**Kick-off: travelling welding robot for trailer frames**

Mid-sized trailer builders can't find enough welders for their long seams. They want a travelling welding robot, delivered with its work fixture and a guard. Several have frames waiting, so the first installations must go up quickly in existing halls. We plan 40 a year. It is a middle-priced capital machine: uptime comes before the last saving.

**Work**
- Chassis 7.1 m long, 2.2 m wide, beams 136 mm deep, up to 700 kg
- Seams along both long sides
- A crane loads it; operators clamp by hand from one long side, which stays open
- Underside of the work no higher than 1.5 m

**Performance**
- 8 kg at a tool face to ISO 9409-1-40-4-M6
- Travel at 0.5 m/s
- The robot's centreline parks at least 4.5 m beyond one end of the chassis for loading
- The wire returns to a taught seam within 0.5 mm
- A torch struck sideways yields below 100 N at its tip and stops the machine
- MAG welding at up to 350 A

**Site**
- Standing equipment within 18 by 5.5 m of floor, below a crane that passes at 4 m
- No lift above 2 t; whole installation below 11 t
- 400 V three-phase, 22 kW; gas and air from the hall
- 1.2 mm wire in 250 kg drums, 520 mm across and 800 mm high
- Two shifts, with spatter, grinding dust and welding fume
- Robot safety to ISO 10218. The hall has its own screened bay with gate switches and light curtain; we must keep people at the fixture off the robot's path

**Making it**
We have fabrication, machining, painting and assembly halls, and the trade's usual suppliers of castings, forgings, mouldings, extrusions, sheet work, gears, rubber, electronics and automation components.

**Design reasoning**

## Reaching both sides from one side

The operators' side must stay open, so everything that travels stands on the other. The far face of the chassis then lies 3.63 m from the middle of the track.

| Choice | Taken | Rejected, and why |
|---|---|---|
| Carrier | One column on a floor track, reaching over the work | A two-legged portal puts its second rail on the operators' side |
| Arm | Hangs over the middle of the work | Standing on the carriage, it would need about 3 m of reach |
| Arm size | 1.9 m | 1.4 m leaves about 45 mm spare at the far lower seam |
| Travel | Rack and pinion | A 60 mm ball screw 14 m long whirls near 40 rpm; a 40 mm lead needs 750 |
| Boom | 560 × 400 mm welded box | A 250 × 250 × 10 tube sags 0.46 mm under the arm, the box 0.08 |

With a 45° torch neck the wrist stays above the work. At the far lower edge its centre lies 1,119 mm out from the shoulder and 418 down, or 1,195 mm away. The links give 750 + √(980² + 130²) = 1,739 mm.

## Track and carriage

Seven 2.1 m modules make 14.7 m. Less the 1.6 m deck and two 50 mm buffers, 13.0 m of travel remains. The arm's centre runs 0.44 m past one end of the chassis and 5.4 m past the other.

The overhang decides the guides. Boom, slope and head give about 1,040 kg m and the outstretched arm about 540, so 15.5 kN m. Over the 0.9 m gauge that is 17 kN, against half the 2.9 t moving weight, 14 kN. Plain wheels could lift at the rear, so four size 45 roller carriages hold the deck both ways.

The 25-tooth pinion moves 250 mm a turn. At 25:1, 0.5 m/s is 3,000 rpm. The 2 kW servo gives 6.37 × 25 / 0.0398 = 4.0 kN, or 3.8 after losses; 1 m/s² takes 2.9 kN. Two screws push the slotted gearbox seat into mesh.

## A column sized for sag, not strength

The sag is 1,815 N × 2,450³ / (3EI), taking the boom's section throughout. Stress is only a few MPa. Side plates are 12 mm and skins 10 mm, and six diaphragms keep the box square. The foot and arm plates carry 5 mm of stock, milled off after welding.

## Seven axes

Link masses are estimates. The payload's centre is taken 180 mm beyond the tool face and 100 mm off its axis.

| Axis | Needs | Has, rated | Drive |
|---|---|---|---|
| J1 | no weight to hold; 780 N m gives 6.5 rad/s² at about 120 kg m² | 780 N m | 2.5 kW, 122.5:1 |
| J2 | about 680 N m | 1,000 | 3 kW, 131:1 |
| J3 | about 220 N m | 340 | 1 kW, 126:1 |
| J4 | about 28 N m | 68 | 400 W, 80:1 |
| J5 | about 28 N m | 33 | 150 W, 100:1 |
| J6 | about 8 N m | 16 | 150 W, 50:1 |

J2 is (25×0.38 + 30×0.75 + 12×1.30 + 3×1.80 + 8×2.05) × 9.81. J5 is 8×9.81×√(0.32² + 0.10²) = 26 N m, plus the wrist. J1 to J3 use cycloidal reducers with their own output bearings. J4 to J6 use strain wave units, short enough for the elbow's gear case, the fork and the wrist. Every servo has a brake.

## A torch that gives way

Air at 5 bar on a 50 mm piston gives 980 N, and a spring brings the seating force to about 1,140 N. Three balls on a 40 mm circle carry it. The stem tips at 11 to 23 N m depending on direction. Over the 0.30 m to the wire, that is 38 to 77 N. A push square to the angled nozzle can also press the stem home, and then takes up to 1,140 × 20 / 266 = 86 N. A sensor then stops the machine. A phenolic sleeve keeps welding voltage off the arm.

## The fixture and its guard

Two trusses carry nine cross bars. Work and truss weigh about 1,550 kg; over 8.24 m between pedestals, M = 15.2 × 8.24 / 8 = 15.7 kN m. Shared by two trusses 365 mm deep, this gives 21.5 kN in a top chord, or 18 MPa. A central spine under the last two ties carries each end to its pedestal, 340 mm further out. The end tie takes 7.6 × 1.6 / 1.26 = 9.7 kN in mid-span: 9,700 × 1,000 / 4 / 45,300 = 54 MPa. The braces meet the chords between the posts, which leaves room to weld but bends the chords slightly.

An operator's arm reaches about 0.7 m. In the middle of the work, 1.10 m in from the chassis' edge, a clamp would stand 0.40 m out of reach. So the top and upright clamps stand 0.34 to 0.60 m in. The innermost clamps hook the stringer 0.68 m in, and their levers hang below the beam.

The guard is 1,995 mm high, about the usual height of robot fences; at 1.2 m it could be climbed. Two rows of 900 mm panels suit sheets of ordinary width. The column's slope passes 0.20 m from the legs. Outside the track-side beam an upright torch and its hose take about 0.27 m of the 0.65 m between work and guard.

## Materials and processes at 40 a year

| Pieces | Material | Process and what it asks |
|---|---|---|
| Beams, sleepers | S355 | Sawn tube, welded; rail seats milled |
| Column | S355 | Laser-cut and bent plate; tabs in slots set four of the six diaphragms |
| Arm base | Cast iron | Sand cast and milled |
| Turret, arm links, wrist | A356 | Sand cast; 1.5° draft, 3 mm stock on machined faces |
| Gear case, hub, trunnion, adapter | 6061-T6 | Milled or turned |
| J1 and J4 gears | 16MnCr5 | Hobbed, hardened, ground |
| Torch body, shell | Brass CC754S, PA12 | Cast and machined; printed |
| Fixture | S235 | Sawn tube, welded |
| Guard | S355 tube, S235 sheet | Sawn; laser cut; welded in sections |
| Flat arm covers | 5052-H32 | Laser cut |

Sand patterns suit this volume; dies don't. Servos, reducers, rails, racks, controller, feeder, neck, cleaner and clamps are bought.

## Leads and hoses

An energy chain between the beams bends at 150 mm, 7.5 times its thickest 20 mm lead. It is anchored at mid-travel. Motor leads pass through J1 and J4. The 36 mm welding bundle and the wire conduit loop outside, where they can be changed. Cabinets and drum ride on the carriage, so only supplies, earth, safety and control lines, and the welding return go through the chain.

## Building and servicing

Track modules are levelled, bolted and dowelled. Rails, racks, blocks, deck and drive follow, then column, cabinets and drum, and after them the fixture on its pedestals. The arm is built from base to wrist, turned over and bolted to the head. Feeder, hoses and torch come next, and the guard last. J1, J2 and J3 motors stand in the open. The J4 motor needs the forearm and the J4 reducer off. That costs uptime, which comes first, so it stays open: the exchange must be timed, and a rear opening that lets the motor out designed if it takes too long. The controller's lower door and those of the transformer, auxiliary cabinet and cooler meet the guard when about 50 to 60° open. All four need lift-off hinges, which the parts list doesn't name yet.

## Check against the brief

| Target | Verdict |
|---|---|
| Chassis size and mass, both sides | Met: 1,195 of 1,739 mm; 18 MPa in the chord, 54 in the end ties, against 235 at yield |
| Open operators' side, clamping by hand | Side open: met. Clamping: not shown, the innermost clamps 0.68 m in from the chassis' edge against an arm's estimated 0.7 m. Reach past a beam 1.49 m high, and hold on the track-side beam, to be tested; if hands fall short, the hook clamps need levers cranked toward the operators |
| Work height 1.5 m | Met: 1,355 mm |
| Parking 4.5 m | Met: 5.4 m |
| 8 kg, ISO tool face | Met by calculation; J5 has the least margin |
| 0.5 m/s | Met at rated motor speed |
| 0.5 mm at the seam | To be tested, track included |
| Sideways yield below 100 N | 86 N at most by calculation; to be tested. A straight push takes more |
| 350 A; 22 kW | 350 A inverter; its duty cycle and the heating of the 70 mm² return lead are still to be calculated. Arc 11.2 and servos 9.2 kW, before losses. At 90% efficiency both together would draw 20.4 / 0.9 = 22.7 kW, so the controller bars fast moves while the arc burns; to be tested |
| Floor, crane | Met as drawn: 16.1 × 4.8 m, column top 3.56 m. The guard's end sections must keep within 18 × 5.5 m too. The arm can reach above 4 m, so the controller bars it |
| Lifts below 2 t | Column about 1.4 t; to be weighed |
| Total below 11 t | About 10.1 t; to be weighed |
| 250 kg drum | Size met: four stops leave 6 mm round a 520 mm drum, with nothing but its hood above. Its centre stands 210 mm beyond the last bearer's web, so the platform's bending needs a sum before release |
| Two shifts, spatter and dust | Sealed joints, scrapers on the blocks; to be tested. The drives' life is yet to be reckoned |
| ISO 10218; people off the robot's path | To be assessed with the hall's bay. The guard, 1,995 mm high, bars the way onto the track, but the arm sweeps over the fixture; the bay's gates and light curtain must stop the robot when people enter. At the guard's open ends, missed: people can walk round them. They must be closed up to the bay's screens, and the length and fixing of these end sections have to be worked out for each hall |
| Middle price | Not costed |
| Quick installation | Not shown: the track comes in seven modules, but the days on site must be planned |

Four limits remain. With J2 near +155° and J1 between about −125° and −170°, the upper arm meets the base's connector box, so the controller bars that zone. Turned toward the track and stretched, the arm can strike the guard, so the controller bars that too. The outside hose pack limits how far J4 and J6 wind together. The guard only parts the track from the fixture; the bay's screens do the rest.

I haven't yet put the sections that close the guard's ends into the model that follows. They hold up its release.

design.py (build123d, millimetres) builds the pieces and their assembly, and ends with product, the parts list, where each made piece names the folder of its shop programs. Its other words: bodies: what moves as one, the first standing still; joins: how the copies of a body hold; joints: a tree, each at 0 in the pose drawn; flexible: thin and springy; stops: copies that meet at the end of a range; couples: gears, screws, belts and cables; springs: their two ends; cables: drawn only; order: each copy with the way it comes from, and how far; show: about six seconds of the product at work; stands: false if it is held, hung or bolted down; mounted: what a wall, door or bench holds; in_place: wound, tied or threaded where it sits; yearly: how many are made in a year; spec: the ratings, loads, sizes and flows of such a product; drives: what moves each axis; tools: tool points with their payload; unit: two parts of one bought reducer or screw; tolerances: datums, sizes and fits that matter, by piece. Part 1 of 8:

FILE: design.py
"""Travelling cantilever welding robot: floor track, carriage, C-shaped column, inverted six-axis arm, torch, fixture and guard."""

import math
from bisect import bisect
from collections import namedtuple
from functools import cache
from itertools import accumulate

from build123d import *


# ---------------------------------------------------------------- standards
PITCH = {3: 0.5, 4: 0.7, 5: 0.8, 6: 1, 8: 1.25, 10: 1.5, 12: 1.75, 16: 2, 20: 2.5, 24: 3, 30: 1.5}  # ISO 261: coarse, and M30 fine
CLEAR = {3: 3.4, 4: 4.5, 5: 5.5, 6: 6.6, 8: 9, 10: 11, 12: 13.5, 16: 17.5, 20: 22, 24: 25}  # ISO 273
HEXAGON = {8: (13, 5.3, 6.8), 10: (16, 6.4, 8.4), 12: (18, 7.5, 10.8), 16: (24, 10, 14.8), 20: (30, 12.5, 18), 24: (36, 15, 21.5)}  # across flats, head, nut
LEAD_IN = 0.5
SUNK_HEAD = 2.24  # ISO 10642, in diameters
ZERO_KEY, SMALL_ZERO_KEY = 8, 5  # with an axis at zero, this key steel enters the notches of both its links
Notch = namedtuple("Notch", "at inner depth width length", defaults=(ZERO_KEY, 30))
PLAY = 0.05
PRESS, GROUND_PRESS, BEARING_PRESS, BOND_GAP = 0.04, 0.02, 0.006, 0.03  # turned and ground press fits, a k5 seat, room for retaining compound
WASHER_6, WASHER_12 = (6.4, 12, 1.6), (13, 24, 2.5)  # ISO 7089: bore, outside, thickness
DRAFT = 1.5
STOCK, RIDGE = 3, 4.5  # on the machined faces of castings; at the parting of a wide drafted one
WELD_STOCK = 5  # on the faces that are milled after welding

# ---------------------------------------------------------------- axes
ARM_Y, ARM_Z = -2450, 2805  # middle of the arm's mounting face
SHOULDER_OUT, SHOULDER_UP = 160, 450
UPPER_ARM = 750
ELBOW_OFFSET = 130
FOREARM = 980
WRIST = 140
POSE = {"J1": -124.5, "J2": 127.5, "J3": -95, "J4": 72, "J5": -14, "J6": 183}
LIMITS = {"J1": (-170, 170), "J2": (-90, 155), "J3": (-100, 155), "J4": (-190, 190), "J5": (-130, 130), "J6": (-400, 400)}

# ---------------------------------------------------------------- track
MODULE, MODULES = 2100, 7
TRACK_END = 2925
TRACK_START = TRACK_END - MODULE * MODULES
SLEEPER, SLEEPER_WALL, SLEEPER_LENGTH, SLEEPER_PITCH = 150, 10, 1520, 700
PAD, PAD_T, ANCHOR_Y = 150, 12, 690
JACK_SCREW, JACK_PITCH = (16, 25), 80  # levelling screws beside each anchor
GAUGE = 900
BEAM_W, BEAM_H, BEAM_WALL = 200, 300, 10
SPLICE_W, SPLICE_T, SPLICE_BOLTS, SPLICE_DOWEL = 330, 15, (270, 200), 16
STRIP_W, STRIP_T, STRIP_Y, DATUM_H = 140, 28, 442, 4
RAIL_W, RAIL_H, RAIL_PITCH, RAIL_SINK = 45, 38, 105, 17  # size 45 profile rail to ISO 12090
BLOCK_L, BLOCK_W, BLOCK_H, BLOCK_HOLES, BLOCK_X = 170, 120, 60, (80, 100), 640
RACK_L, RACK_SIDE, RACK_PITCH, RACK_Y, RACK_SCREW_PITCH, RACK_SCREW_Y, RACK_SINK = 1050, 29, 10, 368, 210, 15, 9
RACK_TIP, RACK_START, RACK_PIN, RACK_PIN_PITCH = 3, 210, (10, 45), 730  # addendum; from the left end, so that a rack bridges each splice
PINION_TEETH = 25
PINION_R = PINION_TEETH * RACK_PITCH / (2 * math.pi)
STOP_T, BUFFER_D, BUFFER_L, BUFFER_Z = 20, 80, 50, 570
TROUGH_Y, TROUGH_W, TROUGH_H, TROUGH_T = 170, 172, 135, 4  # it guides both runs of the chain
TROUGH_WINDOW, TROUGH_WINDOW_X = (150, 110, 20), 145  # the leads rise through the floor before the fixed end, under the upper run; elsewhere it lets dirt out
LANES = {"earth": -46, "gas": -31, "gates": -15, "mains": 1, "return": 22, "panel": 40}  # across that window
GLIDE, GLIDE_SCREW_PITCH, GLIDE_SLOT, GLIDE_MODULES = (30, 20), 650, 18, 3  # plastic bars carry the upper run beyond the fixed end; slots let them grow
TREAD_Y, TREAD_W, TREAD_H, TREAD_FOOT, TREAD_T = -105, 260, 120, 45, 3
CHAIN_D, CHAIN_W, CHAIN_R = 64, 160, 150  # energy chain; it bends at 7.5 diameters of its thickest cable
CHAIN_SPARE, CHAIN_END, CHAIN_SCREWS, CHAIN_FOOT_T = 200, 740, (20, 90), 5  # its moving end from the middle of the deck; its end brackets
CAM_L, CAM_H, CAM_T, CAM_Y = 200, 52, 10, 524
SLEEPER_TOP = PAD_T + SLEEPER
BEAM_TOP = SLEEPER_TOP + BEAM_H
RAIL_Z = BEAM_TOP + STRIP_T

# ---------------------------------------------------------------- carriage
DECK_L, DECK_W, DECK_T, DECK_WINDOW, SKIM, DOWEL_DEPTH = 1600, 1140, 45, (480, 600), 3, 30
TRAVEL = MODULE * MODULES - DECK_L - 2 * BUFFER_L
DECK_Z = RAIL_Z + BLOCK_H - SKIM
DECK_TOP = DECK_Z + DECK_T
DECK_SEAT = DECK_TOP - SKIM
CHAIN_FLOOR = SLEEPER_TOP + TROUGH_T
CHAIN_DROP = DECK_TOP - CHAIN_FLOOR - 2 * CHAIN_R
DECK_DRAINS = [(x, y) for x in (-660, -440, 440, 660) for y in (-150, 150)]  # they take the clamping screws
DRIVE_X, DRIVE_Y = -520, RACK_Y - PINION_R
SEAT_L, SEAT_SIDE, SEAT_T, SEAT_SCREWS = 200, 144, 20, (170, 80)
GEARBOX_SIDE, GEARBOX_L, GEARBOX_NOSE, GEARBOX_PCD, GEARBOX_SHAFT, GEARBOX_FLANGE, GEARBOX_RATIO = 140, 170, 110, 165, 40, 15, 25
GEARBOX_KEY, PINION_WASHER = 12, (50, 4)  # DIN 6885
PUSH_BLOCK, PUSH_GAP, PUSH_SCREWS, PUSH_FIXING = (150, 30, 25), 10, 50, 110
DRIVE_PAD, DRIVE_PAD_AT = (280, 215, 25), (25, -20)  # milled under the drive seat and the push block
BEARER_L, BEARER_H, BEARER_FLANGE, BEARER_T, BEARER_X, BEARER_SCREWS = 620, 186, 70, 6, 730, (-270, 30)
PLATFORM_T = 10
PLATFORM_TOP = DECK_TOP + BEARER_H + PLATFORM_T
RIGHT_PLATFORM, LEFT_PLATFORM = (420, 1070, -340, 850), (-1040, -320, -390, 140)  # x from, to; y from, to
CONTROLLER, CONTROLLER_AT, TRANSFORMER_H = (550, 550, 1180), (745, -25), 755
COOLER, COOLER_AT, AXIS_CABINET_H = (450, 450, 400), (-590, -125), 515
LUG, LUG_T = 30, 12
DRUM_D, DRUM_H, HOOD_H, DRUM_AT = 520, 800, 330, (770, 560)
DRUM_STOP, DRUM_ROOM = (60, 120, 8), 6
PENDANT, PENDANT_Z, SCREEN, SCREEN_ROOM = (290, 60, 170), 1550, (157, 101), 1.5

# ---------------------------------------------------------------- column: corners as (y, z)
COLUMN_W, SIDE_T, SKIN_T, SKIN_R, RIB_T = 560, 12, 10, 25, 8
INSIDE_W = COLUMN_W - 2 * SIDE_T
FOOT, FOOT_T, FOOT_BOLTS, FOOT_WINDOW = (800, 1100), 40, (700, 1000), (400, 560)
POST_Z = DECK_SEAT + FOOT_T
BACK_FOOT, BACK_KNEE, BACK_TOP, NOSE_TOP = (400, POST_Z), (400, 2410), (-950, 3560), (-2555, 3560)
FRONT_FOOT, FRONT_KNEE, FRONT_TOP, NOSE_TIP = (-400, POST_Z), (-400, 1910), (-1190, 3160), (-2710, 3160)
SIDE_WINDOW, SIDE_WINDOWS = (140, 230, 20), [(-35, 1865), (-35, 950)]
LIFT_HOLE, LIFT_HOLE_AT = 64, (-2485, 3355)
BOOM_VENT, BOOM_VENT_PITCH = 20, 330
POST_SLOT, POST_SLOT_PITCH, POST_SLOT_Z = (36, 12), 62, 1850
NOSE_HOLE, NOSE_HOLE_X = 64, -185
BOOM_HOLE, BOOM_HOLE_Y = (220, 130, 30), -2010
TAB_SHORT, TAB_PLAY = 2, 0.2
Rib = namedtuple("Rib", "inner outer tabs tab hole ends")  # a diaphragm from the inner skin to the outer; ends: what the skins take off it
POST_RIB = Rib((-400, 1665), (400, 1665), 2, 160, (300, 400), (10.5, 10.5))
KNEE_RIB = Rib(FRONT_KNEE, BACK_KNEE, 0, 0, (340, 560), (10, 15.5))
LOWER_RIB = Rib((-585, 2202), (141, 2631), 3, 130, (300, 440), (11, 12.5))
UPPER_RIB = Rib((-979, 2826), (-469, 3150), 2, 130, (300, 340), (10.5, 12))
NECK_RIB = Rib(FRONT_TOP, BACK_TOP, 0, 0, (300, 260), (7, 14.5))
BOOM_RIB = Rib((-1860, 3160), (-1860, 3560), 2, 60, (300, 240), (10.5, 10.5))
HEAD_W, HEAD_T, HEAD_TOP_T, HEAD_TOP_L = 410, 15, 20, 530
HEAD_UPPER, HEAD_LOWER, HEAD_WEB, HEAD_HOLE = 250, 205, 150, 72  # half lengths of the cheeks; the webs from the axis
HEAD_BOLTS = (480, 440)
ARM_PLATE, ARM_PLATE_T = 430, 30
HEAD_H = NOSE_TIP[1] - HEAD_TOP_T - ARM_Z - ARM_PLATE_T
CLEANER_AT, CLEANER_SCREWS = (135, -2700, 3380), (164, 60)
REAMER_AT, REAMER = (40, 80, 70), (12.6, 9.4, 22)  # its tip on the cleaner; outside, bore and length

# ---------------------------------------------------------------- servos and reducers, to their catalogues
Servo = namedtuple("Servo", "frame length flange spigot pcd screw shaft reach key grams")
SERVO_3000 = Servo(130, 200, 12, 110, 145, 8, 22, 55, 6, 9400)  # all give their rated power at 3000 rpm
SERVO_2500 = Servo(130, 180, 12, 110, 145, 8, 22, 55, 6, 8200)
SERVO_2000 = Servo(130, 160, 12, 110, 145, 8, 22, 55, 6, 7000)
SERVO_1000 = Servo(100, 170, 10, 95, 115, 8, 19, 45, 6, 4700)
SERVO_400 = Servo(60, 104, 7, 50, 70, 4, 14, 30, 5, 1600)
SERVO_150 = Servo(40, 112, 4, 30, 46, 4, 8, 25, 3, 700)
SPIGOT_H = 3
Reducer = namedtuple("Reducer", "od flange pcd screws screw body depth face out out_pcd out_screws out_screw bore hub end in_pcd in_screw ratio grams")
J1_UNIT = Reducer(250, 20, 230, 12, 10, 200, 28, 50, 180, 140, 8, 12, 60, 100, 32, 82, 5, 36.75, 19500)
J2_UNIT = Reducer(190, 18, 175, 16, 8, 160, 26, 44, 140, 110, 10, 10, 22, 44, 27, 0, 0, 131, 11600)
J3_UNIT = Reducer(160, 16, 146, 16, 6, 134, 22, 38, 116, 88, 8, 10, 19, 38, 23, 0, 0, 126, 6300)
J4_UNIT = Reducer(147, 11, 132, 12, 5, 115, 32.5, 25, 97, 72, 12, 5, 36, 54, 38.5, 45, 4, -50, 4360)
J5_UNIT = Reducer(95, 8, 84, 12, 3, 74, 25.5, 19, 62, 46, 8, 4, 21, 34, 31.5, 27.5, 3, -80, 1330)
J6_UNIT = Reducer(84, 7, 74, 12, 3, 64, 28.5, 20, 54, 46, 8, 3, 19, 32, 34.5, 25.5, 3, -50, 1000)
PILOT = 2.5  # depth of the recesses that centre on a reducer
CASE_THREAD = {3: 9, 5: 11, 6: 16, 8: 19, 10: 22.5}  # depths for the reducers' case screws: the cycloidal units hang on two diameters or more
Gears = namedtuple("Gears", "module pinion wheel width")
J1_GEARS, J4_GEARS = Gears(2, 24, 80, 14), Gears(1.5, 30, 48, 10)
BACKLASH = 0.08  # of a module
PINION_HUB, PINION_SCREW, SLIP = (9, 11), (5, 8), 0.02  # wall and length of a pinion's hub, its set screw, its play on the keyed shaft
Bearing = namedtuple("Bearing", "bore outside width")
BEARING_608, BEARING_6801, BEARING_6901, BEARING_6815 = Bearing(8, 22, 7), Bearing(12, 21, 5), Bearing(12, 24, 6), Bearing(75, 95, 10)
J1_SEAL, J4_SEAL, J6_SEAL = Bearing(50, 62, 7), Bearing(32, 42, 4), Bearing(76, 86, 5)  # DIN 3760
SEAL_22, SEAL_19, SEAL_14 = Bearing(22, 35, 7), Bearing(19, 32, 7), Bearing(14, 24, 7)  # in the flanges of the servos that face grease

# ---------------------------------------------------------------- base and turret; "out" is the distance from the arm's middle plane
BASE_FOOT, BASE_FOOT_T, BASE_BOLTS, BASE_DOWELS = 380, 22, 320, 352
BASE_DOWEL, BASE_DOWEL_IN, BASE_DOWEL_DEPTH, BASE_DOWEL_SLOT = (12, 36), 12, 14, 16  # one has a hole, the other a slot; both are blind, so that no dowel drops out
BASE_R, BASE_WALL, BASE_H = 162, 11, 200
BASE_SIDE, BASE_CORNER, BASE_SHOULDER, BASE_SPOT = 336, 66, 152, 30
BASE_DRAINS = 274  # they take the clamping screws
BOX_END, BOX_W, BOX_H, BOX_WALL, BOX_SCREWS = 290, 190, 160, 18, (168, 140)
Plug = namedtuple("Plug", "at flange cut_out screws hood")  # heavy-duty housings to EN 175301-801, sizes 16B and 6B
POWER_PLUG, SIGNAL_PLUG = Plug((-55, 0), (43, 113), (35, 86), (32, 103), 94), Plug((-8, 15), (43, 80), (35, 52), (32, 70), 60)
PLUG_PLATE_T, SOCKET_H, PLUG_H, PLUG_ENTRY = 5, 29, 100, 70
CELL, CELL_AT, CELL_THREAD = (14.5, 50.5), (-8, -44), 20  # IEC size AA
BOARD, BOARD_T, BOARD_SCREWS, BOARD_X, STANDOFF = (110, 56), 1.6, (100, 46), 42, 10
BOARD_CORNER, BOARD_INLET, BOARD_CELL, BOARD_SOCKETS = 2, (20, 18), (-36, 18), [(16 * k - 40, -15) for k in range(6)]
BOX_FLOOR = BOX_WALL + 3
CLIP_W, CLIP_T, CLIP_TAB, CLIP_OUT, CLIP_SCREW = 15, 2.5, 2, 11, (6, 12)  # DIN 3016 clips of the harness: band, band with its lining, tab, from the leads to the screw
LINK_WALL = 20  # under the screws of the three large reducers
TURRET_Z, TURRET_TOP, GEAR_ROOM, J1_MOTOR_Z, J1_MOTOR_ANGLE = 203, 270, 53, 290, 150
CHEEK_R, CHEEK_IN, HUB_OUT = 116, 22, 107
CHEEK = [(SHOULDER_OUT, SHOULDER_UP, CHEEK_R), (80, 255, 38)]  # circles as x, z, radius
REAR_STOP = (10, 412, 20)  # the knee of the buttress, which the J2 stop pin meets before the upper arm reaches the hose bar
BUTTRESS, BUTTRESS_OUT = [(120, 400, 60), REAR_STOP, (-95, 255, 20), (70, 255, 20)], (66, 98)
TURRET_GROOVE, CHEEK_POCKET = (137, 151, 48), (98, 300, 27, 48)  # radii and depth; x, z, radius, depth
RISER_PAD, RISER_PAD_Z = (62, 40), 572
CONDUIT_ANGLE, CONDUIT_SCREWS = -25, 36
J1_TUBE_BORE, J1_TUBE_FLANGE, J1_TUBE_PCD = 44, 90, 72
TRAY_AT, TRAY_SCREWS, TRAY_T = (-146, -55), 50, 8
HOSE_BAR, HOSE_BAR_L, HOSE_BAR_AT = 50, 480, (-210, -60)  # it reaches out past the upper arm
LOOP_D, LOOP_R, LOOP_LEG, LOOP_Y = 16, 36, 56, (-250, -65)  # the upper arm swings back between the two loops
J1_ZERO = 90
STOP_R, BUMPER_D, BUMPER_L = 200, 30, 30
BUMPER_STUD, BUMPER_THREAD = (20, 28), 32  # the pins bear the drives' peak torque, and are renewed after a blow at speed
STOP_LUG, STOP_LUG_H = [(145, 50), (182, 16), (213, 16)], 56  # half its outline

# ---------------------------------------------------------------- upper arm: along, across from and to, out from and to, fullness, parting
ARM_IN, ARM_WALL, ARM_PARTING = 112, 12, 140
ARM_ROWS = [(-114, -114, 114, 113, 200, 5, ARM_PARTING), (10, -114, 114, 113, 200, 5, ARM_PARTING), (130, -88, 98, 114, 200, 5, ARM_PARTING), (270, -64, 88, 115, 200, 5, ARM_PARTING),
            (450, -58, 86, 115, 200, 5, ARM_PARTING), (570, -66, 84, 115, 198, 5, ARM_PARTING), (670, -85, 90, 114, 166, 5, ARM_PARTING), (740, -94, 94, 113, 164, 5, ARM_PARTING), (844, -94, 94, 113, 164, 5, ARM_PARTING)]
ARM_ROOM = [(96, *ARM_ROWS[2][1:]), *ARM_ROWS[3:6], (630, -76, 87, 115, 178, 5, ARM_PARTING), (672, -80, 88, 115, 168, 5, ARM_PARTING)]  # before the wall is taken off
ARM_HOLES, ARM_HOLE = [(250, 11), (390, 14), (530, 11)], 56
CLIP_BOSS, CLIP_BOSS_OUT = (9, 12, 20), 178  # inside, opposite the middle hole: radii and height
SHOULDER_WELL, SHOULDER_COVER, SHOULDER_COVER_OUT = 168, 200, 187
ELBOW_WELL, ELBOW_COVER, ELBOW_COVER_OUT = 134, 166, 156
COVER_T, COVER_EDGE = 3, 8
LOAD_RING, HUB_DOWEL, HUB_DOWEL_IN = (28, 5), (10, 30), 11  # width and thickness under the output screws; dowels, and their length in the reducer
DOWEL_SLOT, CASE_DOWEL_SLOT = 12, 8  # length of the slots for the dowels of the hubs and of the gear case
BUMPERS = (152, 620)
BUNDLE_D, HOLDER, HOLDER_AXIS, HOLDER_SCREWS, HOLDER_THREAD, HOLDER_ANGLE = 36, (30, 64, 58), 32, 48, (6, 12), 30  # the welding bundle is held on the J3 axis, aimed at the middle of the feeder's swing

# ---------------------------------------------------------------- elbow and forearm: x runs from the elbow axis to the wrist
ELBOW_R, ELBOW_IN = 92, 36
HOUSING_REAR, HOUSING_FRONT, HOUSING_ROOM, HOUSING_HOLE = 54, 172, (48, 43), 66
REAR_COVER, REAR_COVER_T, REAR_COVER_PCD, REAR_COVER_HOLE = 88, 2, 77, 50  # the J4 motor's plugs lie right behind it
HOUSING_ROWS = [(HOUSING_REAR, 56, 50), (80, 66, 53), (125, 79, 55), (HOUSING_FRONT + RIDGE + 0.5, 82, 56)]  # x, radius about J4, radius about its motor
CASE_R, CASE_LOBE, CASE_L, CASE_WALL, CASE_PCD, CASE_ANGLES, CASE_DOWELS, CASE_GRIP = 82, 56, 82, 10, 134, (60, 120, 180, 240, 300), (90, 270), 48
J4_SEAT_X = 238
FEEDER_PAD, FEEDER_PAD_AT, FEEDER_PLATE_T, FEEDER_SCREWS = (44, 30), (105, 84), 15, (90, 50)
FEEDER_AT, FEEDER_INLET, FEEDER_OUTLET, WIRE_OUT = (150, 220), -270, 62, 112  # the wire runs beside the forearm, and the hose pack leaves in line with it
FEEDER_BOX, FEEDER_MOTOR, FEEDER_CAP, FEEDER_MOTOR_OUT = (104, 100, 88), (78, 145), (98, 95), 52
CUFF_L = 62
TUBE_START, TUBE_WALL, TUBE_SPIGOT = 257, 12, 92  # the hub on the J4 output
ROOT_R, ROOT_T, ROOT_PCD, ROOT_NECK, ROOT_SINK = 77, 13, 134, 58, 1  # the forearm's flange on that hub
THROAT_ROOM = 3  # round the wrist at the ends of its swing
NOSE_R, FORK_IN, FORK_DEPTH, FOREARM_WALL, LAND_OUT, LAND_T = 62, 28, 68, 6, 56, 10
FOREARM_ROWS = [(280, 55, 55, 2), (380, 52, 52, 2), (520, 52, 52, 2), (620, 54, 54, 2), (680, 55, 58, 2.3), (740, 56, 67, 2.8), (790, 58, 76, 3.4), (870, 60, 84, 3.8), (950, 62, 86, 4),
                (FOREARM + NOSE_R, NOSE_R, 86, 4)]  # x, half height, half width before the sides are flattened for the covers, fullness
BELT_PITCH, BELT_W, BELT_LINE, GROOVE_R = 5, 9, 0.57, 1.7  # HTD 5M
Belt = namedtuple("Belt", "teeth driven driver out")
J5_BELT, J6_BELT = Belt(70, 30, 24, 77), Belt(90, 20, 20, 70)
COVER_ROWS = [(0, 57, 190, 45), (15, 55.5, 188, 42.5), (25, 52, 184, 38), (33, 44, 165, 32), (37, 34, 135, 26)]  # height, radius about J5, place and radius of the rear end
COVER_ROOM = [(0, 52, 188, 39), (14, 50.5, 188, 37.5), (23, 47.5, 184, 33.5), (29.5, 41, 166, 29), (32.5, 33, 136, 25)]
LAND_SCREWS, LAND_EAR = [(x, side * y) for x, y in ((-37, 37), (72, 47.5), (216, 28)) for side in (-1, 1)], 14  # from the wrist centre toward the elbow, and across
COVER_RIM, GASKET_T, GASKET_SQUEEZE = 7, 1, 0.15
MOTOR_PLATE, MOTOR_PLATE_T, MOTOR_PLATE_SCREWS, MOTOR_WINDOW, MOTOR_WINDOW_AT = (44, 68), 4, (26, 57), (124, 46), 145

# ---------------------------------------------------------------- wrist: x runs from the wrist centre to the flange
WRIST_R, WRIST_HUB_R, WRIST_SIDE, WRIST_WALL, WRIST_ROOM, WRIST_END = 47, 39, 26, 8, 56, 136
WRIST_OUTLINE = [(25, 20), (25, 69), (38, 83), (WRIST_R, 90)]  # radius, x
J5_FACE = WRIST_SIDE - PILOT
SHAFT_ROOM, SHAFT_ROOM_X, SHAFT_BEARING_X, SHAFT_FLANGE = 38, 42, 32, (32, 5)
MITRE_TEETH, MITRE_MOUNT, MITRE_TOE = 20, 16, 7
TRUNNION_START, TRUNNION_SEAT, TRUNNION_FACE, TRUNNION_END, TRUNNION_COLLAR, TRUNNION_NOSE, TRUNNION_PCD, TRUNNION_PORTS = 22, 35, 48, 61, 80, 29, 66, 42
FLANGE_D, FLANGE_T, FLANGE_PILOT, FLANGE_PCD, FLANGE_PIN = 76, 8, 25, 40, 6  # ISO 9409-1-40-4-M6

# ---------------------------------------------------------------- torch: z runs from the flange to the tip
ADAPTER_D, ADAPTER_NECK, ADAPTER_STEP, ADAPTER_L, ADAPTER_GRIP = 96, 78, 14, 50, 13
MOUNT_SIDE, MOUNT_L, MOUNT_BORE, MOUNT_FLOOR, MOUNT_PCD, MOUNT_GRIP = 76, 125, 50, 30, 80, 50
SENSOR_POCKET, SENSOR_Z, SENSOR_COVER, SENSOR_SCREWS = (24, 44, 9), 55, (36, 76), 62
PISTON_L, PISTON_GROOVE, STEM_D, STEM_END, STEM_DISC, STEM_PIN_R = 20, (45, 4), 20, 16, 8, 18.5
BALL_D, BALL_PCD, BALL_CONE, SEAT_GAP = 8, 40, (4.5, 7), 0.5  # three balls in cones (hole and rim) seat the stem without play
SPRING_D, SPRING_WIRE, SPRING_POCKET = 30, 3.5, 4
BREAKAWAY, STEM_HOLE, STEM_GRIP, MAGNET = 6, 28, 40, (36, 48, 3)  # stroke, room to tilt, length in the insulator, ring
INSULATOR_SPIGOT, INSULATOR_PCD, INSULATOR_GRIP, CROSS_PIN = (24, 30), 34, 9, (6, 45)
NECK_SEAL, WATER_SEAL, SEAL_RECESS = (8, 1.5), (3, 1.5), 1.2  # bore and cord
WIRE_WAY = (10, 66)  # for the liner and the gas
BODY_START, BODY_END, BODY_D, PORT_AT, PORT_ANGLE = 200, 301, 48, (44, 208), 32
BODY_ROWS = [(BODY_START - STOCK, 21.5, 47, 20), (268, 19.5, 9, 15), (BODY_END + STOCK, 18.5, 6, 13.5)]  # z, radius of the barrel, x and radius of the side rib
SHELL_ROOM, SHELL_T, SHELL_SCREW_Z = 0.5, 2, 262
WATER_R, WATER_ANGLE, WATER_ENTRY, WATER_KNEE = 9.5, 60, (9, 14), 253  # the ways in the neck; beside the hose pack; z where the two drillings meet
NECK_D, NECK_FIRST, NECK_STRAIGHT, NECK_R, NECK_ANGLE, NOZZLE_L = 28, 30, 45, 60, 45, 62
NECK_CORE, NECK_SOCKET, NECK_COLLAR, NECK_THREAD, NECK_NUT_END, NECK_PIN, NECK_PIN_R = 24, 16, 5, 30, 27, (4, 10), 10

# ---------------------------------------------------------------- fixture and guard
FIXTURE_Y, TRUSS_W, TRUSS_END, BAY, BAYS = -2420, 1000, 1920, 630, 12
LOW_CHORD, LOW_CHORD_Z, TOP_CHORD, TOP_CHORD_Z, TRUSS_POST, BRACE, BRACE_ANGLE, TUBE_T = 100, 880, 80, 1245, 60, 40, 38, 4
CROSS_BAR, CROSS_BAR_L, CROSS_BAR_X, CROSS_BAR_PITCH, CROSS_BARS, STRUT, STRUT_ANGLE = 70, 2660, 1170, 800, 9, 50, 31
FIXTURE_TOP = TOP_CHORD_Z + TOP_CHORD / 2 + CROSS_BAR
PEDESTAL_W, PEDESTAL_TOP, PEDESTAL_FOOT, PEDESTAL_T, PEDESTAL_PLATE, PEDESTAL_ANCHORS = 180, 180, 460, 8, (400, 620), (330, 540)
PEDESTAL_OUT, SPINE_W, SPINE_H, SPINE_WALL = 340, 150, 100, 6  # each pedestal stands beyond the truss, which rests on it by a spine under the last two ties
STATION_BAR, STATION_POST_AT, STATION_POST_L = 4, (-2250, -3350), 665  # the cross bar that carries the control post, inside the frame of the work
STATION, STATION_Z, STATION_SCREWS, CASE_FOOT = (96, 60, 250), 1625, (78, 230), 4
SELECTOR_AT, STOP_BUTTON_AT, PUSH_BUTTON_AT = (-14, 90), (-24, 16), [(24, 16), (-24, -58), (24, -58)]  # mode; emergency stop; start, hold and reset
STATION_HOOD, STATION_HOOD_T, STATION_HOOD_TOP, STATION_HOOD_LIP = (122, 80, 296), 4, 1788, 32
TERMINAL_BOX, TERMINAL_Z, TERMINAL_SCREWS = (96, 56, 154), 1872, 130
CHASSIS_X, CHASSIS_Y, CHASSIS_BEAM = (-5490, 1630), (-3590, -1460), (74, 136, 8)
STRINGER_Y, STRINGER_W, STRINGER_H, LEDGE_W, LEDGE_Z = -2950, 60, 125, 40, 64  # the torch welds the floor ledge to the far beam
CLEAT, LOOP = (24, 80, 6), (116, 52, 12)  # lashing loops: length, height, bar
SIDE_PLATE_X, SIDE_PLATE_L, SIDE_PLATE_T, FORK_POCKET, FORK_POCKET_PITCH = -1195, 1800, 6, (185, 76), 840
POCKET_L, POCKET_WALL = 700, 4  # channels behind the fork pockets, open below
MEMBER_W, MEMBER_FOOT, MEMBER_H, MEMBER_WEB, MEMBER_COPE = 60, 50, 100, 6, 120  # Z-section cross members of the chassis, coped down to the floor ledge
MEMBER_X = (-5430, -4330, -3270, -2815, -2350, -1900, -1350, -515, -300, 250, 1580)
TOGGLE_BRACKET, TOGGLE_OUT, TOGGLE_Z = (66, 80, 12), 1320, 45  # its outer face from the middle of the fixture; the plunger above the cross bar
TOGGLE_NOSE, PLUNGER_D, PLUNGER_OUT, PLUNGER_THREAD, SPINDLE = 20, 16, 70, 65, (8, 90)
WORK_STOP = (50, 80, 15)
CLAMP_PAD, CLAMP_HOLES, CLAMP_FOOT, CLAMP_REACH = (60, 70, 12), (40, 40), 3, 100  # one tapped pad takes all three kinds of flanged toggle clamp
TOP_CLAMPS_AT = [(4, -3050, -90), (2, -3030, -90), (2, -3250, 90)]  # cross bar, y, way of the arm; all within reach from the operators' side
UPRIGHT_CLAMPS_AT = [(3, -3290, 90), (1, -3150, 90)]
HOOK_CLAMP_X = (-2560, -310, 240)
SCREW_CLAMPS_AT, BAR_CLAMP_AT, BAR_CLAMP_THROAT = [(-3500, -3566, 90), (-2777, -3385, 0), (65, -3566, 90)], (-2845, -3000), 280
GUARD_Y, GUARD_END, GUARD_Z, GUARD_PANEL, GUARD_T, GUARD_HOLE, GUARD_PITCH, GUARD_TUBE = -730, 3675, 195, (2300, 900), 2, 14, 90, 30
GUARD_PANELS, GUARD_WALL = 7, 4  # sections, each two panels high; the guard parts the track from the fixture, inside the hall's screened bay
GUARD_LEG_DEPTH = 50  # across the fence
GUARD_STRAP, GUARD_BOLT = (200, 40, 6), (12, 25)  # four straps behind each joint bolt the sections together through their outermost holes
GUARD_LEGS, GUARD_FOOT, GUARD_FOOT_T = (3450, 850, -700, -1450, -3360, -5400, -6850, -8950, -11050), 200, 12


# ================================================================ places and features that many pieces share
UP = (Align.CENTER, Align.CENTER, Align.MIN)
BELOW = (Align.CENTER, Align.CENTER, Align.MAX)
HERE = Location()
FORWARD, BACKWARD = Rot(0, 90, 0), Rot(0, -90, 0)  # z turned to +x, to -x
LEFT, RIGHT = Rot(-90, 0, 0), Rot(90, 0, 0)  # z turned to +y, to -y
OVER = Rot(180, 0, 0)


def sin(degrees):
    return math.sin(math.radians(degrees))


def cos(degrees):
    return math.cos(math.radians(degrees))


def tan(degrees):
    return math.tan(math.radians(degrees))


def polar(radius, degrees):
    return radius * cos(degrees), radius * sin(degrees)


def lift(z):
    return Pos(0, 0, z)


def spin(degrees):
    return Rot(0, 0, degrees)


def around(at, pcd, angles):
    return [at * Pos(*polar(pcd / 2, a)) for a in angles]


def ring(at, pcd, count):
    return around(at, pcd, [(k + 0.5) * 360 / count for k in range(count)])


def row(pitch, count):
    return [(k - (count - 1) / 2) * pitch for k in range(count)]


def pair(at, pitch):
    return [at * Pos(x, 0) for x in row(pitch, 2)]


def corners(at, size):
    return [at * Pos(x, y) for x in row(size[0], 2) for y in row(size[1], 2)]


def shifted(places, by):
    return [at * by for at in places]


def within(frame, places):
    return [frame * at for at in places]


def centres(gears):
    return gears.module * (gears.pinion + gears.wheel) / 2


def boss(places, d, height):
    with Locations(places):
        Cylinder(d / 2, height, align=UP)


def block(places, length, width, height, mode=Mode.ADD):
    with Locations(places):
        Box(length, width, height, align=UP, mode=mode)


def drill(places, d, depth):
    with Locations(places):
        Cylinder(d / 2, depth, align=BELOW, mode=Mode.SUBTRACT)


def spot_face(places, d, height):
    with Locations(places):
        Cylinder(d / 2, height, align=UP, mode=Mode.SUBTRACT)


def round_body(profile):
    return Solid.revolve(Face(Wire.make_polygon([(r, 0, z) for r, z in profile])), 360, Axis.Z)


def drilling(d, depth):
    """A blind hole that ends in the drill's point."""
    return round_body([(0, 0), (d / 2, 0), (d / 2, -depth), (0, -depth - d / 2 * tan(31))])


def seat(places, d, depth):
    """A bore with a lead-in and a flat shoulder."""
    with Locations(places):
        add(round_body([(0, 0), (d / 2 + LEAD_IN, 0), (d / 2, -LEAD_IN), (d / 2, -depth), (0, -depth)]), mode=Mode.SUBTRACT)


def countersink(places, d):
    with Locations(places):
        Cone(0, d / 2, d / 2, align=BELOW, mode=Mode.SUBTRACT)


def tap(places, m, depth):
    """A blind thread, with its core hole three pitches deeper."""
    core, floor = (m - PITCH[m]) / 2, depth + 3 * PITCH[m]
    with Locations(places):
        add(round_body([(0, 0), (m / 2, 0), (m / 2, -depth), (core, -depth), (core, -floor), (0, -floor - core * tan(20))]), mode=Mode.SUBTRACT)


def notch(notches):
    """Slots in the rims of joint faces, from a radius outward along x."""
    for at, inner, depth, width, length in notches:
        with BuildSketch(Plane(at * Pos(inner + length / 2, 0, -depth))) as slot:
            SlotOverall(length, width)
        extrude(slot.sketch, amount=depth + STOCK, mode=Mode.SUBTRACT)


def grease_port(places, depth):
    drill(places, 8, 11)
    with Locations(places):
        add(drilling(8 - PITCH[8], depth), mode=Mode.SUBTRACT)


def gable(at):
    """Drafts a cast end face both ways from the parting. At its ridge, z looks out of the face and x runs along the parting."""
    for lean in (DRAFT, -DRAFT):
        block(at * Rot(lean, 0, 0), 600, 600, 20, Mode.SUBTRACT)


def hull(circles):
    """The outline drawn tight round circles (x, y, radius), which are listed anticlockwise."""
    def normal(a, b):
        return math.degrees(math.atan2(b[1] - a[1], b[0] - a[0]) - math.acos((a[2] - b[2]) / math.dist(a[:2], b[:2])))

    def on(circle, angle):
        return Vector(circle[:2]) + Vector(polar(circle[2], angle))

    edges = []
    for before, this, after in zip(circles[-1:] + circles, circles, circles[1:] + circles[:1]):
        start, end = normal(before, this), normal(this, after)
        edges += [Edge.make_three_point_arc(on(this, start), on(this, start + (end - start) % 360 / 2), on(this, end)), Edge.make_line(on(this, end), on(after, end))]
    return Face(Wire(edges))


def folded(path, t, radius):
    """The section of a bent sheet in the YZ plane: the metal lies to the left of the path."""
    points = [Vector(p) for p in path]
    ways = [(b - a).normalized() for a, b in zip(points, points[1:])]
    normals = [Vector(-w.Y, w.X) for w in ways]
    far = [p + (a + b) * (t / (1 + a.dot(b))) for p, a, b in zip(points, normals[:1] + normals, normals + normals[-1:])]
    face = Face(Wire.make_polygon(points + far[::-1]))
    for near, other, a, b in zip(points[1:], far[1:], ways, ways[1:]):
        for corner, r in zip((near, other), (radius + t, radius) if a.cross(b).Z > 0 else (radius, radius + t)):
            face = face.fillet_2d(r, [face.vertices().sort_by_distance(corner)[0]])
    return Plane.YZ * face


def tube_section(width, height, wall):
    """Hollow section to EN 10219, across X."""
    with BuildSketch(Plane.YZ) as outline:
        RectangleRounded(width, height, 2 * wall)
        RectangleRounded(width - 2 * wall, height - 2 * wall, wall, mode=Mode.SUBTRACT)
    return outline.sketch


def gear_outline(module, teeth):
    """Involute teeth of 20 degrees, the first one on +X."""
    pitch = module * teeth / 2
    base, root, tip = pitch * cos(20), pitch - 1.25 * module, pitch + module

    def half(r):
        pressure = math.acos(min(base / r, 1))
        return math.degrees((math.pi / 2 - BACKLASH) / teeth + tan(20) - math.radians(20) - math.tan(pressure) + pressure)

    flank, edges = (max(base, root), pitch, tip), []
    for k in range(teeth):
        a, step = 360 * k / teeth, 360 / teeth
        for side in (-1, 1):
            edges.append(Edge.make_three_point_arc(*(polar(r, a + side * half(r)) for r in flank)))
            if root < base:
                edges.append(Edge.make_line(polar(root, a + side * half(root)), polar(base, a + side * half(root))))
        edges.append(Edge.make_three_point_arc(polar(tip, a - half(tip)), polar(tip, a), polar(tip, a + half(tip))))
        edges.append(Edge.make_three_point_arc(polar(root, a + half(root)), polar(root, a + step / 2), polar(root, a + step - half(root))))
    return Face(Wire(edges))


def section(x, y0, y1, z0, z1, n, mid, slope):
    """The outline of a casting across X. n: 2 an ellipse, 6 nearly square. Both halves lean in from the parting at mid by slope."""
    y, half, edges = (y0 + y1) / 2, (y1 - y0) / 2, []
    for high, power in zip((z1 - mid, z0 - mid), n):
        lean = min(slope * abs(high), 0.6 * half)
        turns = [k * math.pi / 400 for k in range(401)]
        rise = [abs(math.sin(t)) ** (2 / power) if 0 < k < 400 else 0 for k, t in enumerate(turns)]
        fine = [(x, y + (half - lean * r) * math.copysign(abs(math.cos(t)) ** (2 / power), math.cos(t)), mid + high * r) for t, r in zip(turns, rise)]
        run = [0, *accumulate(math.dist(a, b) for a, b in zip(fine, fine[1:]))]
        spots = [(bisect(run, s := run[-1] * k / 12) - 1, s) for k in range(1, 12)]
        between = [Vector(fine[i]) + (Vector(fine[i + 1]) - Vector(fine[i])) * ((s - run[i]) / (run[i + 1] - run[i])) for i, s in spots]
        ways = [Vector(0, -lean, way * high).normalized() * (run[-1] / 12) for way in (1, -1)]
        edges.append(Edge.make_spline([Vector(fine[0]), *between, Vector(fine[-1])], ways, parameters=list(range(13)), scale=False))
    return Wire(edges)


def closing(last, depth, how):
    """Rows that close an end over depth, as a "dome" or as a "barrel" about Z."""
    x, y0, y1, z0, z1, n, mid = last
    y, rows = (y0 + y1) / 2, []
    for f in (0.12, 0.2, 0.3, 0.4, 0.5, 0.6, 0.7, 0.8, 0.87, 0.93, 0.97, 0.99, 1):
        high = f if how == "dome" else 1 - (1 - f) ** 4 * 1.3
        rows.append((x + depth * (1 - math.sqrt(1 - f * f)), y + (y0 - y) * f, y + (y1 - y) * f, mid + (z0 - mid) * high, mid + (z1 - mid) * high, n, mid))
    return rows


def even(rows):
    """Rows at even steps, on curves that pass through the given ones and never overshoot them."""
    flat = [(*r[:5], *(r[5] if isinstance(r[5], tuple) else (r[5], r[5])), r[6]) for r in rows]
    steps = [math.hypot(b[0] - a[0], max(abs(v - u) for u, v in zip(a[1:5], b[1:5]))) for a, b in zip(flat, flat[1:])]
    rates = [[(v - u) / h for u, v in zip(a, b)] for a, b, h in zip(flat, flat[1:], steps)]
    slopes = [rates[0], *([2 * p * q / (p + q) if p * q > 0 else 0 for p, q in zip(a, b)] for a, b in zip(rates, rates[1:])), rates[-1]]
    out, count = [], min(max(round(sum(steps) / 25), 10), 44)
    for i in range(count):
        s, k = i * sum(steps) / (count - 1), 0
        while k < len(steps) - 1 and s > steps[k]:
            s, k = s - steps[k], k + 1
        t, h = s / steps[k], steps[k]
        r = [(1 + 2 * t) * (1 - t) ** 2 * a + t * (1 - t) ** 2 * h * p + t * t * (3 - 2 * t) * b + t * t * (t - 1) * h * q for a, b, p, q in zip(flat[k], flat[k + 1], slopes[k], slopes[k + 1])]
        out.append((*r[:5], (r[5], r[6]), r[7]))
    return out


def sculpted(rows, start=None, end=None):
    """A smooth solid along X through rows (x, y0, y1, z0, z1, n, mid); start and end are (depth, how)."""
    rows = even((closing(rows[0], *start) if start else rows[:1]) + rows[1:-1] + (closing(rows[-1], -end[0], end[1])[::-1] if end else rows[-1:]))
    near = [(rows[max(k - 1, 0)], rows[min(k + 1, len(rows) - 1)]) for k in range(len(rows))]
    steep = [min(math.hypot(1, max(abs(b[1] - a[1]), abs(b[2] - a[2])) / (b[0] - a[0])), 4) for a, b in near]
    return Solid.make_loft([section(*r, tan(DRAFT) * s) for r, s in zip(rows, steep)])


def inset(rows, wall):
    return [(x, y0 + wall, y1 - wall, z0 + wall, z1 - wall, n, mid) for x, y0, y1, z0, z1, n, mid in rows]


def case_screws(at, unit):
    return ring(at * lift(unit.flange), unit.pcd, unit.screws)


def output_screws(at, unit, wall):
    return ring(at * lift(unit.face + wall), unit.out_pcd, unit.out_screws)


def input_screws(at, unit, grip):
    return ring(at * OVER * lift(unit.end + grip), unit.in_pcd, 6)


def servo_screws(at, servo):
    return ring(at * OVER * lift(servo.flange), servo.pcd, 4)


def reducer_seat(at, unit, depth, rim=0):
    """The bore and threads that take a reducer's case, and the recess that hides its flange."""
    if rim:
        seat(at * lift(rim), unit.od + 2, rim)
    seat(at, unit.body, depth)
    tap(ring(at, unit.pcd, unit.screws), unit.screw, CASE_THREAD[unit.screw])


def output_seat(at, unit, wall):
    """The pilot and screw holes that take a reducer's output."""
    seat(at * lift(unit.face - PILOT) * OVER, unit.out, PILOT)
    drill(output_screws(at, unit, wall), CLEAR[unit.out_screw], wall)


def belt_centres(belt):
    spare = BELT_PITCH * (belt.teeth - (belt.driven + belt.driver) / 2)
    step = BELT_PITCH * (belt.driven - belt.driver) / math.pi
    return (spare + math.sqrt(spare ** 2 - 2 * step ** 2)) / 4


# ================================================================ frames of the links, and the seats on them
BASE = Location(Plane((0, ARM_Y, ARM_Z), x_dir=(0, -1, 0), z_dir=(0, 0, -1)))
TURRET = BASE * spin(POSE["J1"])
SHOULDER = Pos(SHOULDER_OUT, 0, SHOULDER_UP)
UPPER = TURRET * SHOULDER * Rot(0, POSE["J2"] - 90, 0) * RIGHT
ELBOW = UPPER * Pos(UPPER_ARM, 0) * LEFT * Rot(0, POSE["J3"], 0)
J4_AXIS = lift(ELBOW_OFFSET) * FORWARD
FORE = ELBOW * lift(ELBOW_OFFSET) * Rot(POSE["J4"], 0, 0)
HAND = FORE * Pos(FOREARM, 0) * Rot(0, POSE["J5"], 0)
TOOL = HAND * Pos(WRIST, 0) * FORWARD * spin(180 + POSE["J6"])

J1_SEAT = lift(TURRET_Z) * OVER  # on the turret
J1_MOTOR = spin(J1_MOTOR_ANGLE) * Pos(centres(J1_GEARS), 0, J1_MOTOR_Z) * OVER
J2_OUTPUT = lift(ARM_IN + PILOT - J2_UNIT.face)  # on the upper arm
J3_OUTPUT = Pos(UPPER_ARM, 0, ARM_IN + PILOT - J3_UNIT.face)
J2_SEAT = SHOULDER * RIGHT * J2_OUTPUT
J2_MOTOR = SHOULDER * RIGHT * lift(CHEEK_IN) * spin(180)
J3_SEAT = RIGHT * lift(J3_OUTPUT.position.Z)  # on the elbow
J3_MOTOR = RIGHT * lift(ELBOW_IN) * spin(180)
CASE = J4_AXIS * lift(HOUSING_FRONT)
REAR_SEAT = J4_AXIS * lift(HOUSING_REAR + 2) * OVER
J4_SEAT = lift(J4_SEAT_X - HOUSING_FRONT)  # on the gear case
J4_MOTOR = Pos(centres(J4_GEARS), 0) * spin(90)
LANDS = [Pos(FOREARM, 0) * side * spin(180) for side in (RIGHT, LEFT)]  # on the forearm, for the J5 and the J6 belt: x along the belt, z out
J5_SEAT = LANDS[0] * lift(J5_FACE + J5_UNIT.face) * OVER
J5_MOTOR, J6_MOTOR = (land * Pos(belt_centres(belt), 0, LAND_OUT) for land, belt in zip(LANDS, (J5_BELT, J6_BELT)))
J5_OUTPUT = RIGHT * lift(J5_FACE + J5_UNIT.face) * OVER  # on the wrist
J6_SEAT = FORWARD * lift(WRIST - FLANGE_T - J6_UNIT.face)
J6_OUTPUT = lift(-FLANGE_T - J6_UNIT.face)  # on the tool
PLUG_PLATE = Pos(-BOX_END, 0, BOX_H / 2) * BACKWARD * spin(90)
RISER_SEAT = Pos(SHOULDER_OUT, -(CHEEK_IN + HUB_OUT) / 2, RISER_PAD_Z)
CONDUIT = RISER_SEAT * spin(CONDUIT_ANGLE)
TRAY_PAD = Pos(*TRAY_AT, J1_MOTOR_Z) * spin(90)
HOSE_LOOPS = [Pos(HOSE_BAR_AT[0], y, J1_MOTOR_Z + TRAY_T + HOSE_BAR) for y in LOOP_Y]
J1_GREASE, J1_RELIEF = Pos(48, 58, TURRET_TOP), Pos(-48, -48, TURRET_TOP)
J2_RELIEF = SHOULDER * Pos(CHEEK_R, -44) * FORWARD  # behind the reducer, so that new grease drives the old through it
J3_RELIEF = Pos(-ELBOW_R, -54) * BACKWARD
J4_PORTS = [spin(a) * Pos(CASE_R, 0, 24) * FORWARD for a in (90, 287)]  # on the gear case: grease in and out
J6_PORTS = pair(lift(TRUNNION_FACE), TRUNNION_PORTS)  # in the trunnion, under the side cover
Clip = namedtuple("Clip", "at d")  # the seat of its screw, with x along the leads; the bundle that it grips
BASE_CLIP = Clip(Pos(-170, -50, BOX_FLOOR) * spin(15), 28)
TURRET_CLIP = Clip(Pos(20, -BUTTRESS_OUT[0], 400) * LEFT * spin(90), 19)
ARM_CLIP = Clip(Pos(*ARM_HOLES[1], CLIP_BOSS_OUT) * OVER, TURRET_CLIP.d)
FEEDER_SEAT = Pos(*FEEDER_PAD_AT, ELBOW_OFFSET) * LEFT
FEEDER = Pos(FEEDER_AT[0], FEEDER_PAD_AT[1], FEEDER_AT[1]) * LEFT
WIRE = lift(WIRE_OUT) * FORWARD  # on the feeder
PORT = Pos(PORT_AT[0], 0, PORT_AT[1]) * Rot(0, 180 - PORT_ANGLE, 0)
NECK = lift(BODY_END - NECK_SOCKET)
NECK_END = NECK * Pos(-NECK_R, 0, NECK_FIRST) * Rot(0, -NECK_ANGLE, 0) * Pos(NECK_R, 0, NECK_STRAIGHT)
WATER_WAYS = around(HERE, 2 * WATER_R, (-WATER_ANGLE, WATER_ANGLE))
WATER_RUNS = [((PORT * Pos(WATER_ENTRY[0], side * WATER_ENTRY[1])).position, (at * lift(WATER_KNEE)).position) for side, at in zip((-1, 1), WATER_WAYS)]
WATER_PORTS = [Plane(mouth, z_dir=mouth - knee).location for mouth, knee in WATER_RUNS]
BALLS = ring(lift(MOUNT_L - MOUNT_FLOOR + BALL_D / 2 / sin(45) - BALL_CONE[1] / 2), BALL_PCD, 3)  # in the mount housing
SENSOR_FACE = spin(180) * Pos(0, -MOUNT_SIDE / 2, SENSOR_Z) * RIGHT  # on the mount housing
AIR_PORTS = [Pos(MOUNT_SIDE / 2, y, 36) * FORWARD for y in row(24, 2)]  # toward the hose pack

MODULE_X = [TRACK_END - MODULE * (k + 0.5) for k in range(MODULES)]
SIDES = [spin(180), HERE]
SLEEPERS = [Pos(m + x, 0, PAD_T + SLEEPER / 2) * spin(90) for m in MODULE_X for x in row(SLEEPER_PITCH, 3)]
PADS = [Pos(at.position.X, y) for at in SLEEPERS for y in (-ANCHOR_Y, ANCHOR_Y)]
JACKS = [at for pad in PADS for at in pair(pad * lift(PAD_T + JACK_SCREW[1]), JACK_PITCH)]
BEAMS = [Pos(m, y, SLEEPER_TOP + BEAM_H / 2) for m in MODULE_X for y in row(GAUGE, 2)]
SPLICES = [at * side * Pos(MODULE / 2 - SPLICE_T, 0) * Plane.YZ.location for at in BEAMS for side in SIDES]
SPLICE_JOINTS = [at for beam in BEAMS[2:] for at in corners(beam * Pos(MODULE / 2, 0) * Plane.YZ.location, SPLICE_BOLTS)]
SPLICE_DOWELS = [at for beam in BEAMS[2:] for at in pair(beam * Pos(MODULE / 2 - SPLICE_T, 0) * Plane.YZ.location, SPLICE_BOLTS[0])]
END_STOPS = [beam * side * Pos(MODULE / 2, 0) * Plane.YZ.location for side, beams in zip(SIDES, (BEAMS[-2:], BEAMS[:2])) for beam in beams]
STOP_JOINTS = [at for stop in END_STOPS for at in corners(stop, SPLICE_BOLTS)]

BUFFER = Pos(0, BUFFER_Z - SLEEPER_TOP - BEAM_H / 2) * OVER
STRIPS = [Pos(m, y, RAIL_Z) for m in MODULE_X for y in row(GAUGE, 2)]
RAILS = shifted(STRIPS[2:], Pos(MODULE / 2, 0))  # each bridges a splice
END_RAILS = shifted(STRIPS[:2], Pos(MODULE / 4, 0)) + shifted(STRIPS[-2:], Pos(-MODULE / 4, 0))
RAIL_HOLES = [Pos(x, 0) for x in row(RAIL_PITCH, MODULE // RAIL_PITCH)]
RAIL_SCREWS = [strip * at * lift(RAIL_H - RAIL_SINK) for strip in STRIPS for at in RAIL_HOLES]
RACKS = [Pos(TRACK_START + RACK_START + RACK_L * (k + 0.5), RACK_Y, RAIL_Z) for k in range(2 * MODULES - 1)]
RACK_PIN_HOLES = pair(Pos(0, RACK_SCREW_Y), RACK_PIN_PITCH)
RACK_PINS = [rack * at * lift(RACK_SIDE - RACK_PIN[1] - 2) for rack in RACKS for at in RACK_PIN_HOLES]
RACK_HOLES = [Pos(x, RACK_SCREW_Y) for x in row(RACK_SCREW_PITCH, RACK_L // RACK_SCREW_PITCH)]
RACK_SCREWS = [rack * at * lift(RACK_SIDE - RACK_SINK) for rack in RACKS for at in RACK_HOLES]
TROUGHS = [Pos(m, TROUGH_Y, SLEEPER_TOP) for m in MODULE_X]
TROUGH_HOLES = pair(lift(TROUGH_T), 2 * SLEEPER_PITCH)
GLIDE_SEATS = [side * Pos(0, TROUGH_W / 2 - TROUGH_T, TROUGH_T + CHAIN_D - GLIDE[1] / 2) * LEFT for side in SIDES]
GLIDE_HOLES = [Pos(x, 0) for x in row(GLIDE_SCREW_PITCH, 4)]
GLIDES = [trough * at for trough in TROUGHS[:GLIDE_MODULES] for at in GLIDE_SEATS]
GLIDE_SCREWS = [bar * at * lift(TROUGH_T) for bar in GLIDES for at in GLIDE_HOLES]
CHAIN_FOOT = Pos(CHAIN_END + 60, 0, TROUGH_T)  # in the middle trough, clear of the sleeper
CHAIN_INLET = CHAIN_FOOT * Pos(TROUGH_WINDOW_X, 0)
TREADS = [Pos(m, TREAD_Y, SLEEPER_TOP) for m in MODULE_X]
TREAD_HOLES = corners(lift(TREAD_T), (2 * SLEEPER_PITCH, TREAD_W + TREAD_FOOT + 10))
TRAVEL_ENDS = [(TRACK_START + TRACK_END) / 2 + x for x in row(TRAVEL, 2)]
CHAIN_TAIL = TROUGHS[MODULES // 2] * CHAIN_FOOT  # the fixed end lies at the middle of the travel
CHAIN_ANCHOR = CHAIN_TAIL.position.X
CHAIN_BEND = (CHAIN_ANCHOR + CHAIN_END - TRAVEL / 2 - CHAIN_SPARE) / 2
BLOCKS = corners(HERE, (2 * BLOCK_X, GAUGE))
BLOCK_SCREWS = [at for one in BLOCKS for at in corners(one * lift(DECK_T - 17), BLOCK_HOLES)]
FOOT_HOLES = [Pos(x, y) for x in row(FOOT_BOLTS[0], 2) for y in row(FOOT_BOLTS[1] / 5, 6)] + corners(HERE, (240, FOOT_BOLTS[1]))
FOOT_DOWELS = pair(HERE, FOOT_BOLTS[0])
DRIVE = Pos(DRIVE_X, DRIVE_Y)
GEARBOX = DRIVE * lift(DECK_SEAT + SEAT_T)
TRACK_MOTOR = GEARBOX * lift(GEARBOX_L) * spin(135) * OVER
PUSHER = DRIVE * Pos(0, -(SEAT_SIDE + PUSH_BLOCK[1]) / 2 - PUSH_GAP)
BEARERS = [Pos(BEARER_X, -230), Pos(BEARER_X, 350), Pos(-BEARER_X, -280) * spin(180), Pos(-BEARER_X, 60) * spin(180)]
BEARER_HOLES = [Pos(x, -BEARER_FLANGE + 25) for x in BEARER_SCREWS]
CHAIN_ARM = Pos(DECK_L / 2, TROUGH_Y) * spin(-90)
CHAIN_ARM_HOLES = pair(Pos(0, -45), 70)
LIMIT_SWITCH, LUBRICATOR, DECK_EARTH = Pos(-470, CAM_Y), Pos(-560, 0), Pos(770, 0)
TRANSFORMER, AXIS_CABINET = Pos(*CONTROLLER_AT, PLATFORM_TOP), Pos(*COOLER_AT, PLATFORM_TOP)
CLEANER = Pos(CLEANER_AT) * RIGHT
COLUMN_SIDES = [Plane.YZ.offset(x).location for x in (-COLUMN_W / 2, INSIDE_W / 2)]
HEAD = Pos(0, ARM_Y, ARM_Z + ARM_PLATE_T)

CHORD_L = (BAY * BAYS + LOW_CHORD) / 2
TRUSS_GAP = TOP_CHORD_Z - LOW_CHORD_Z - (TOP_CHORD + LOW_CHORD) / 2
TRUSS_SIDES = [Pos(TRUSS_END - BAY * BAYS / 2, FIXTURE_Y + y) for y in row(TRUSS_W, 2)]
CHORDS = [at for side in TRUSS_SIDES for at in pair(side, CHORD_L)]
WEB_Z = LOW_CHORD_Z + (LOW_CHORD + TRUSS_GAP) / 2
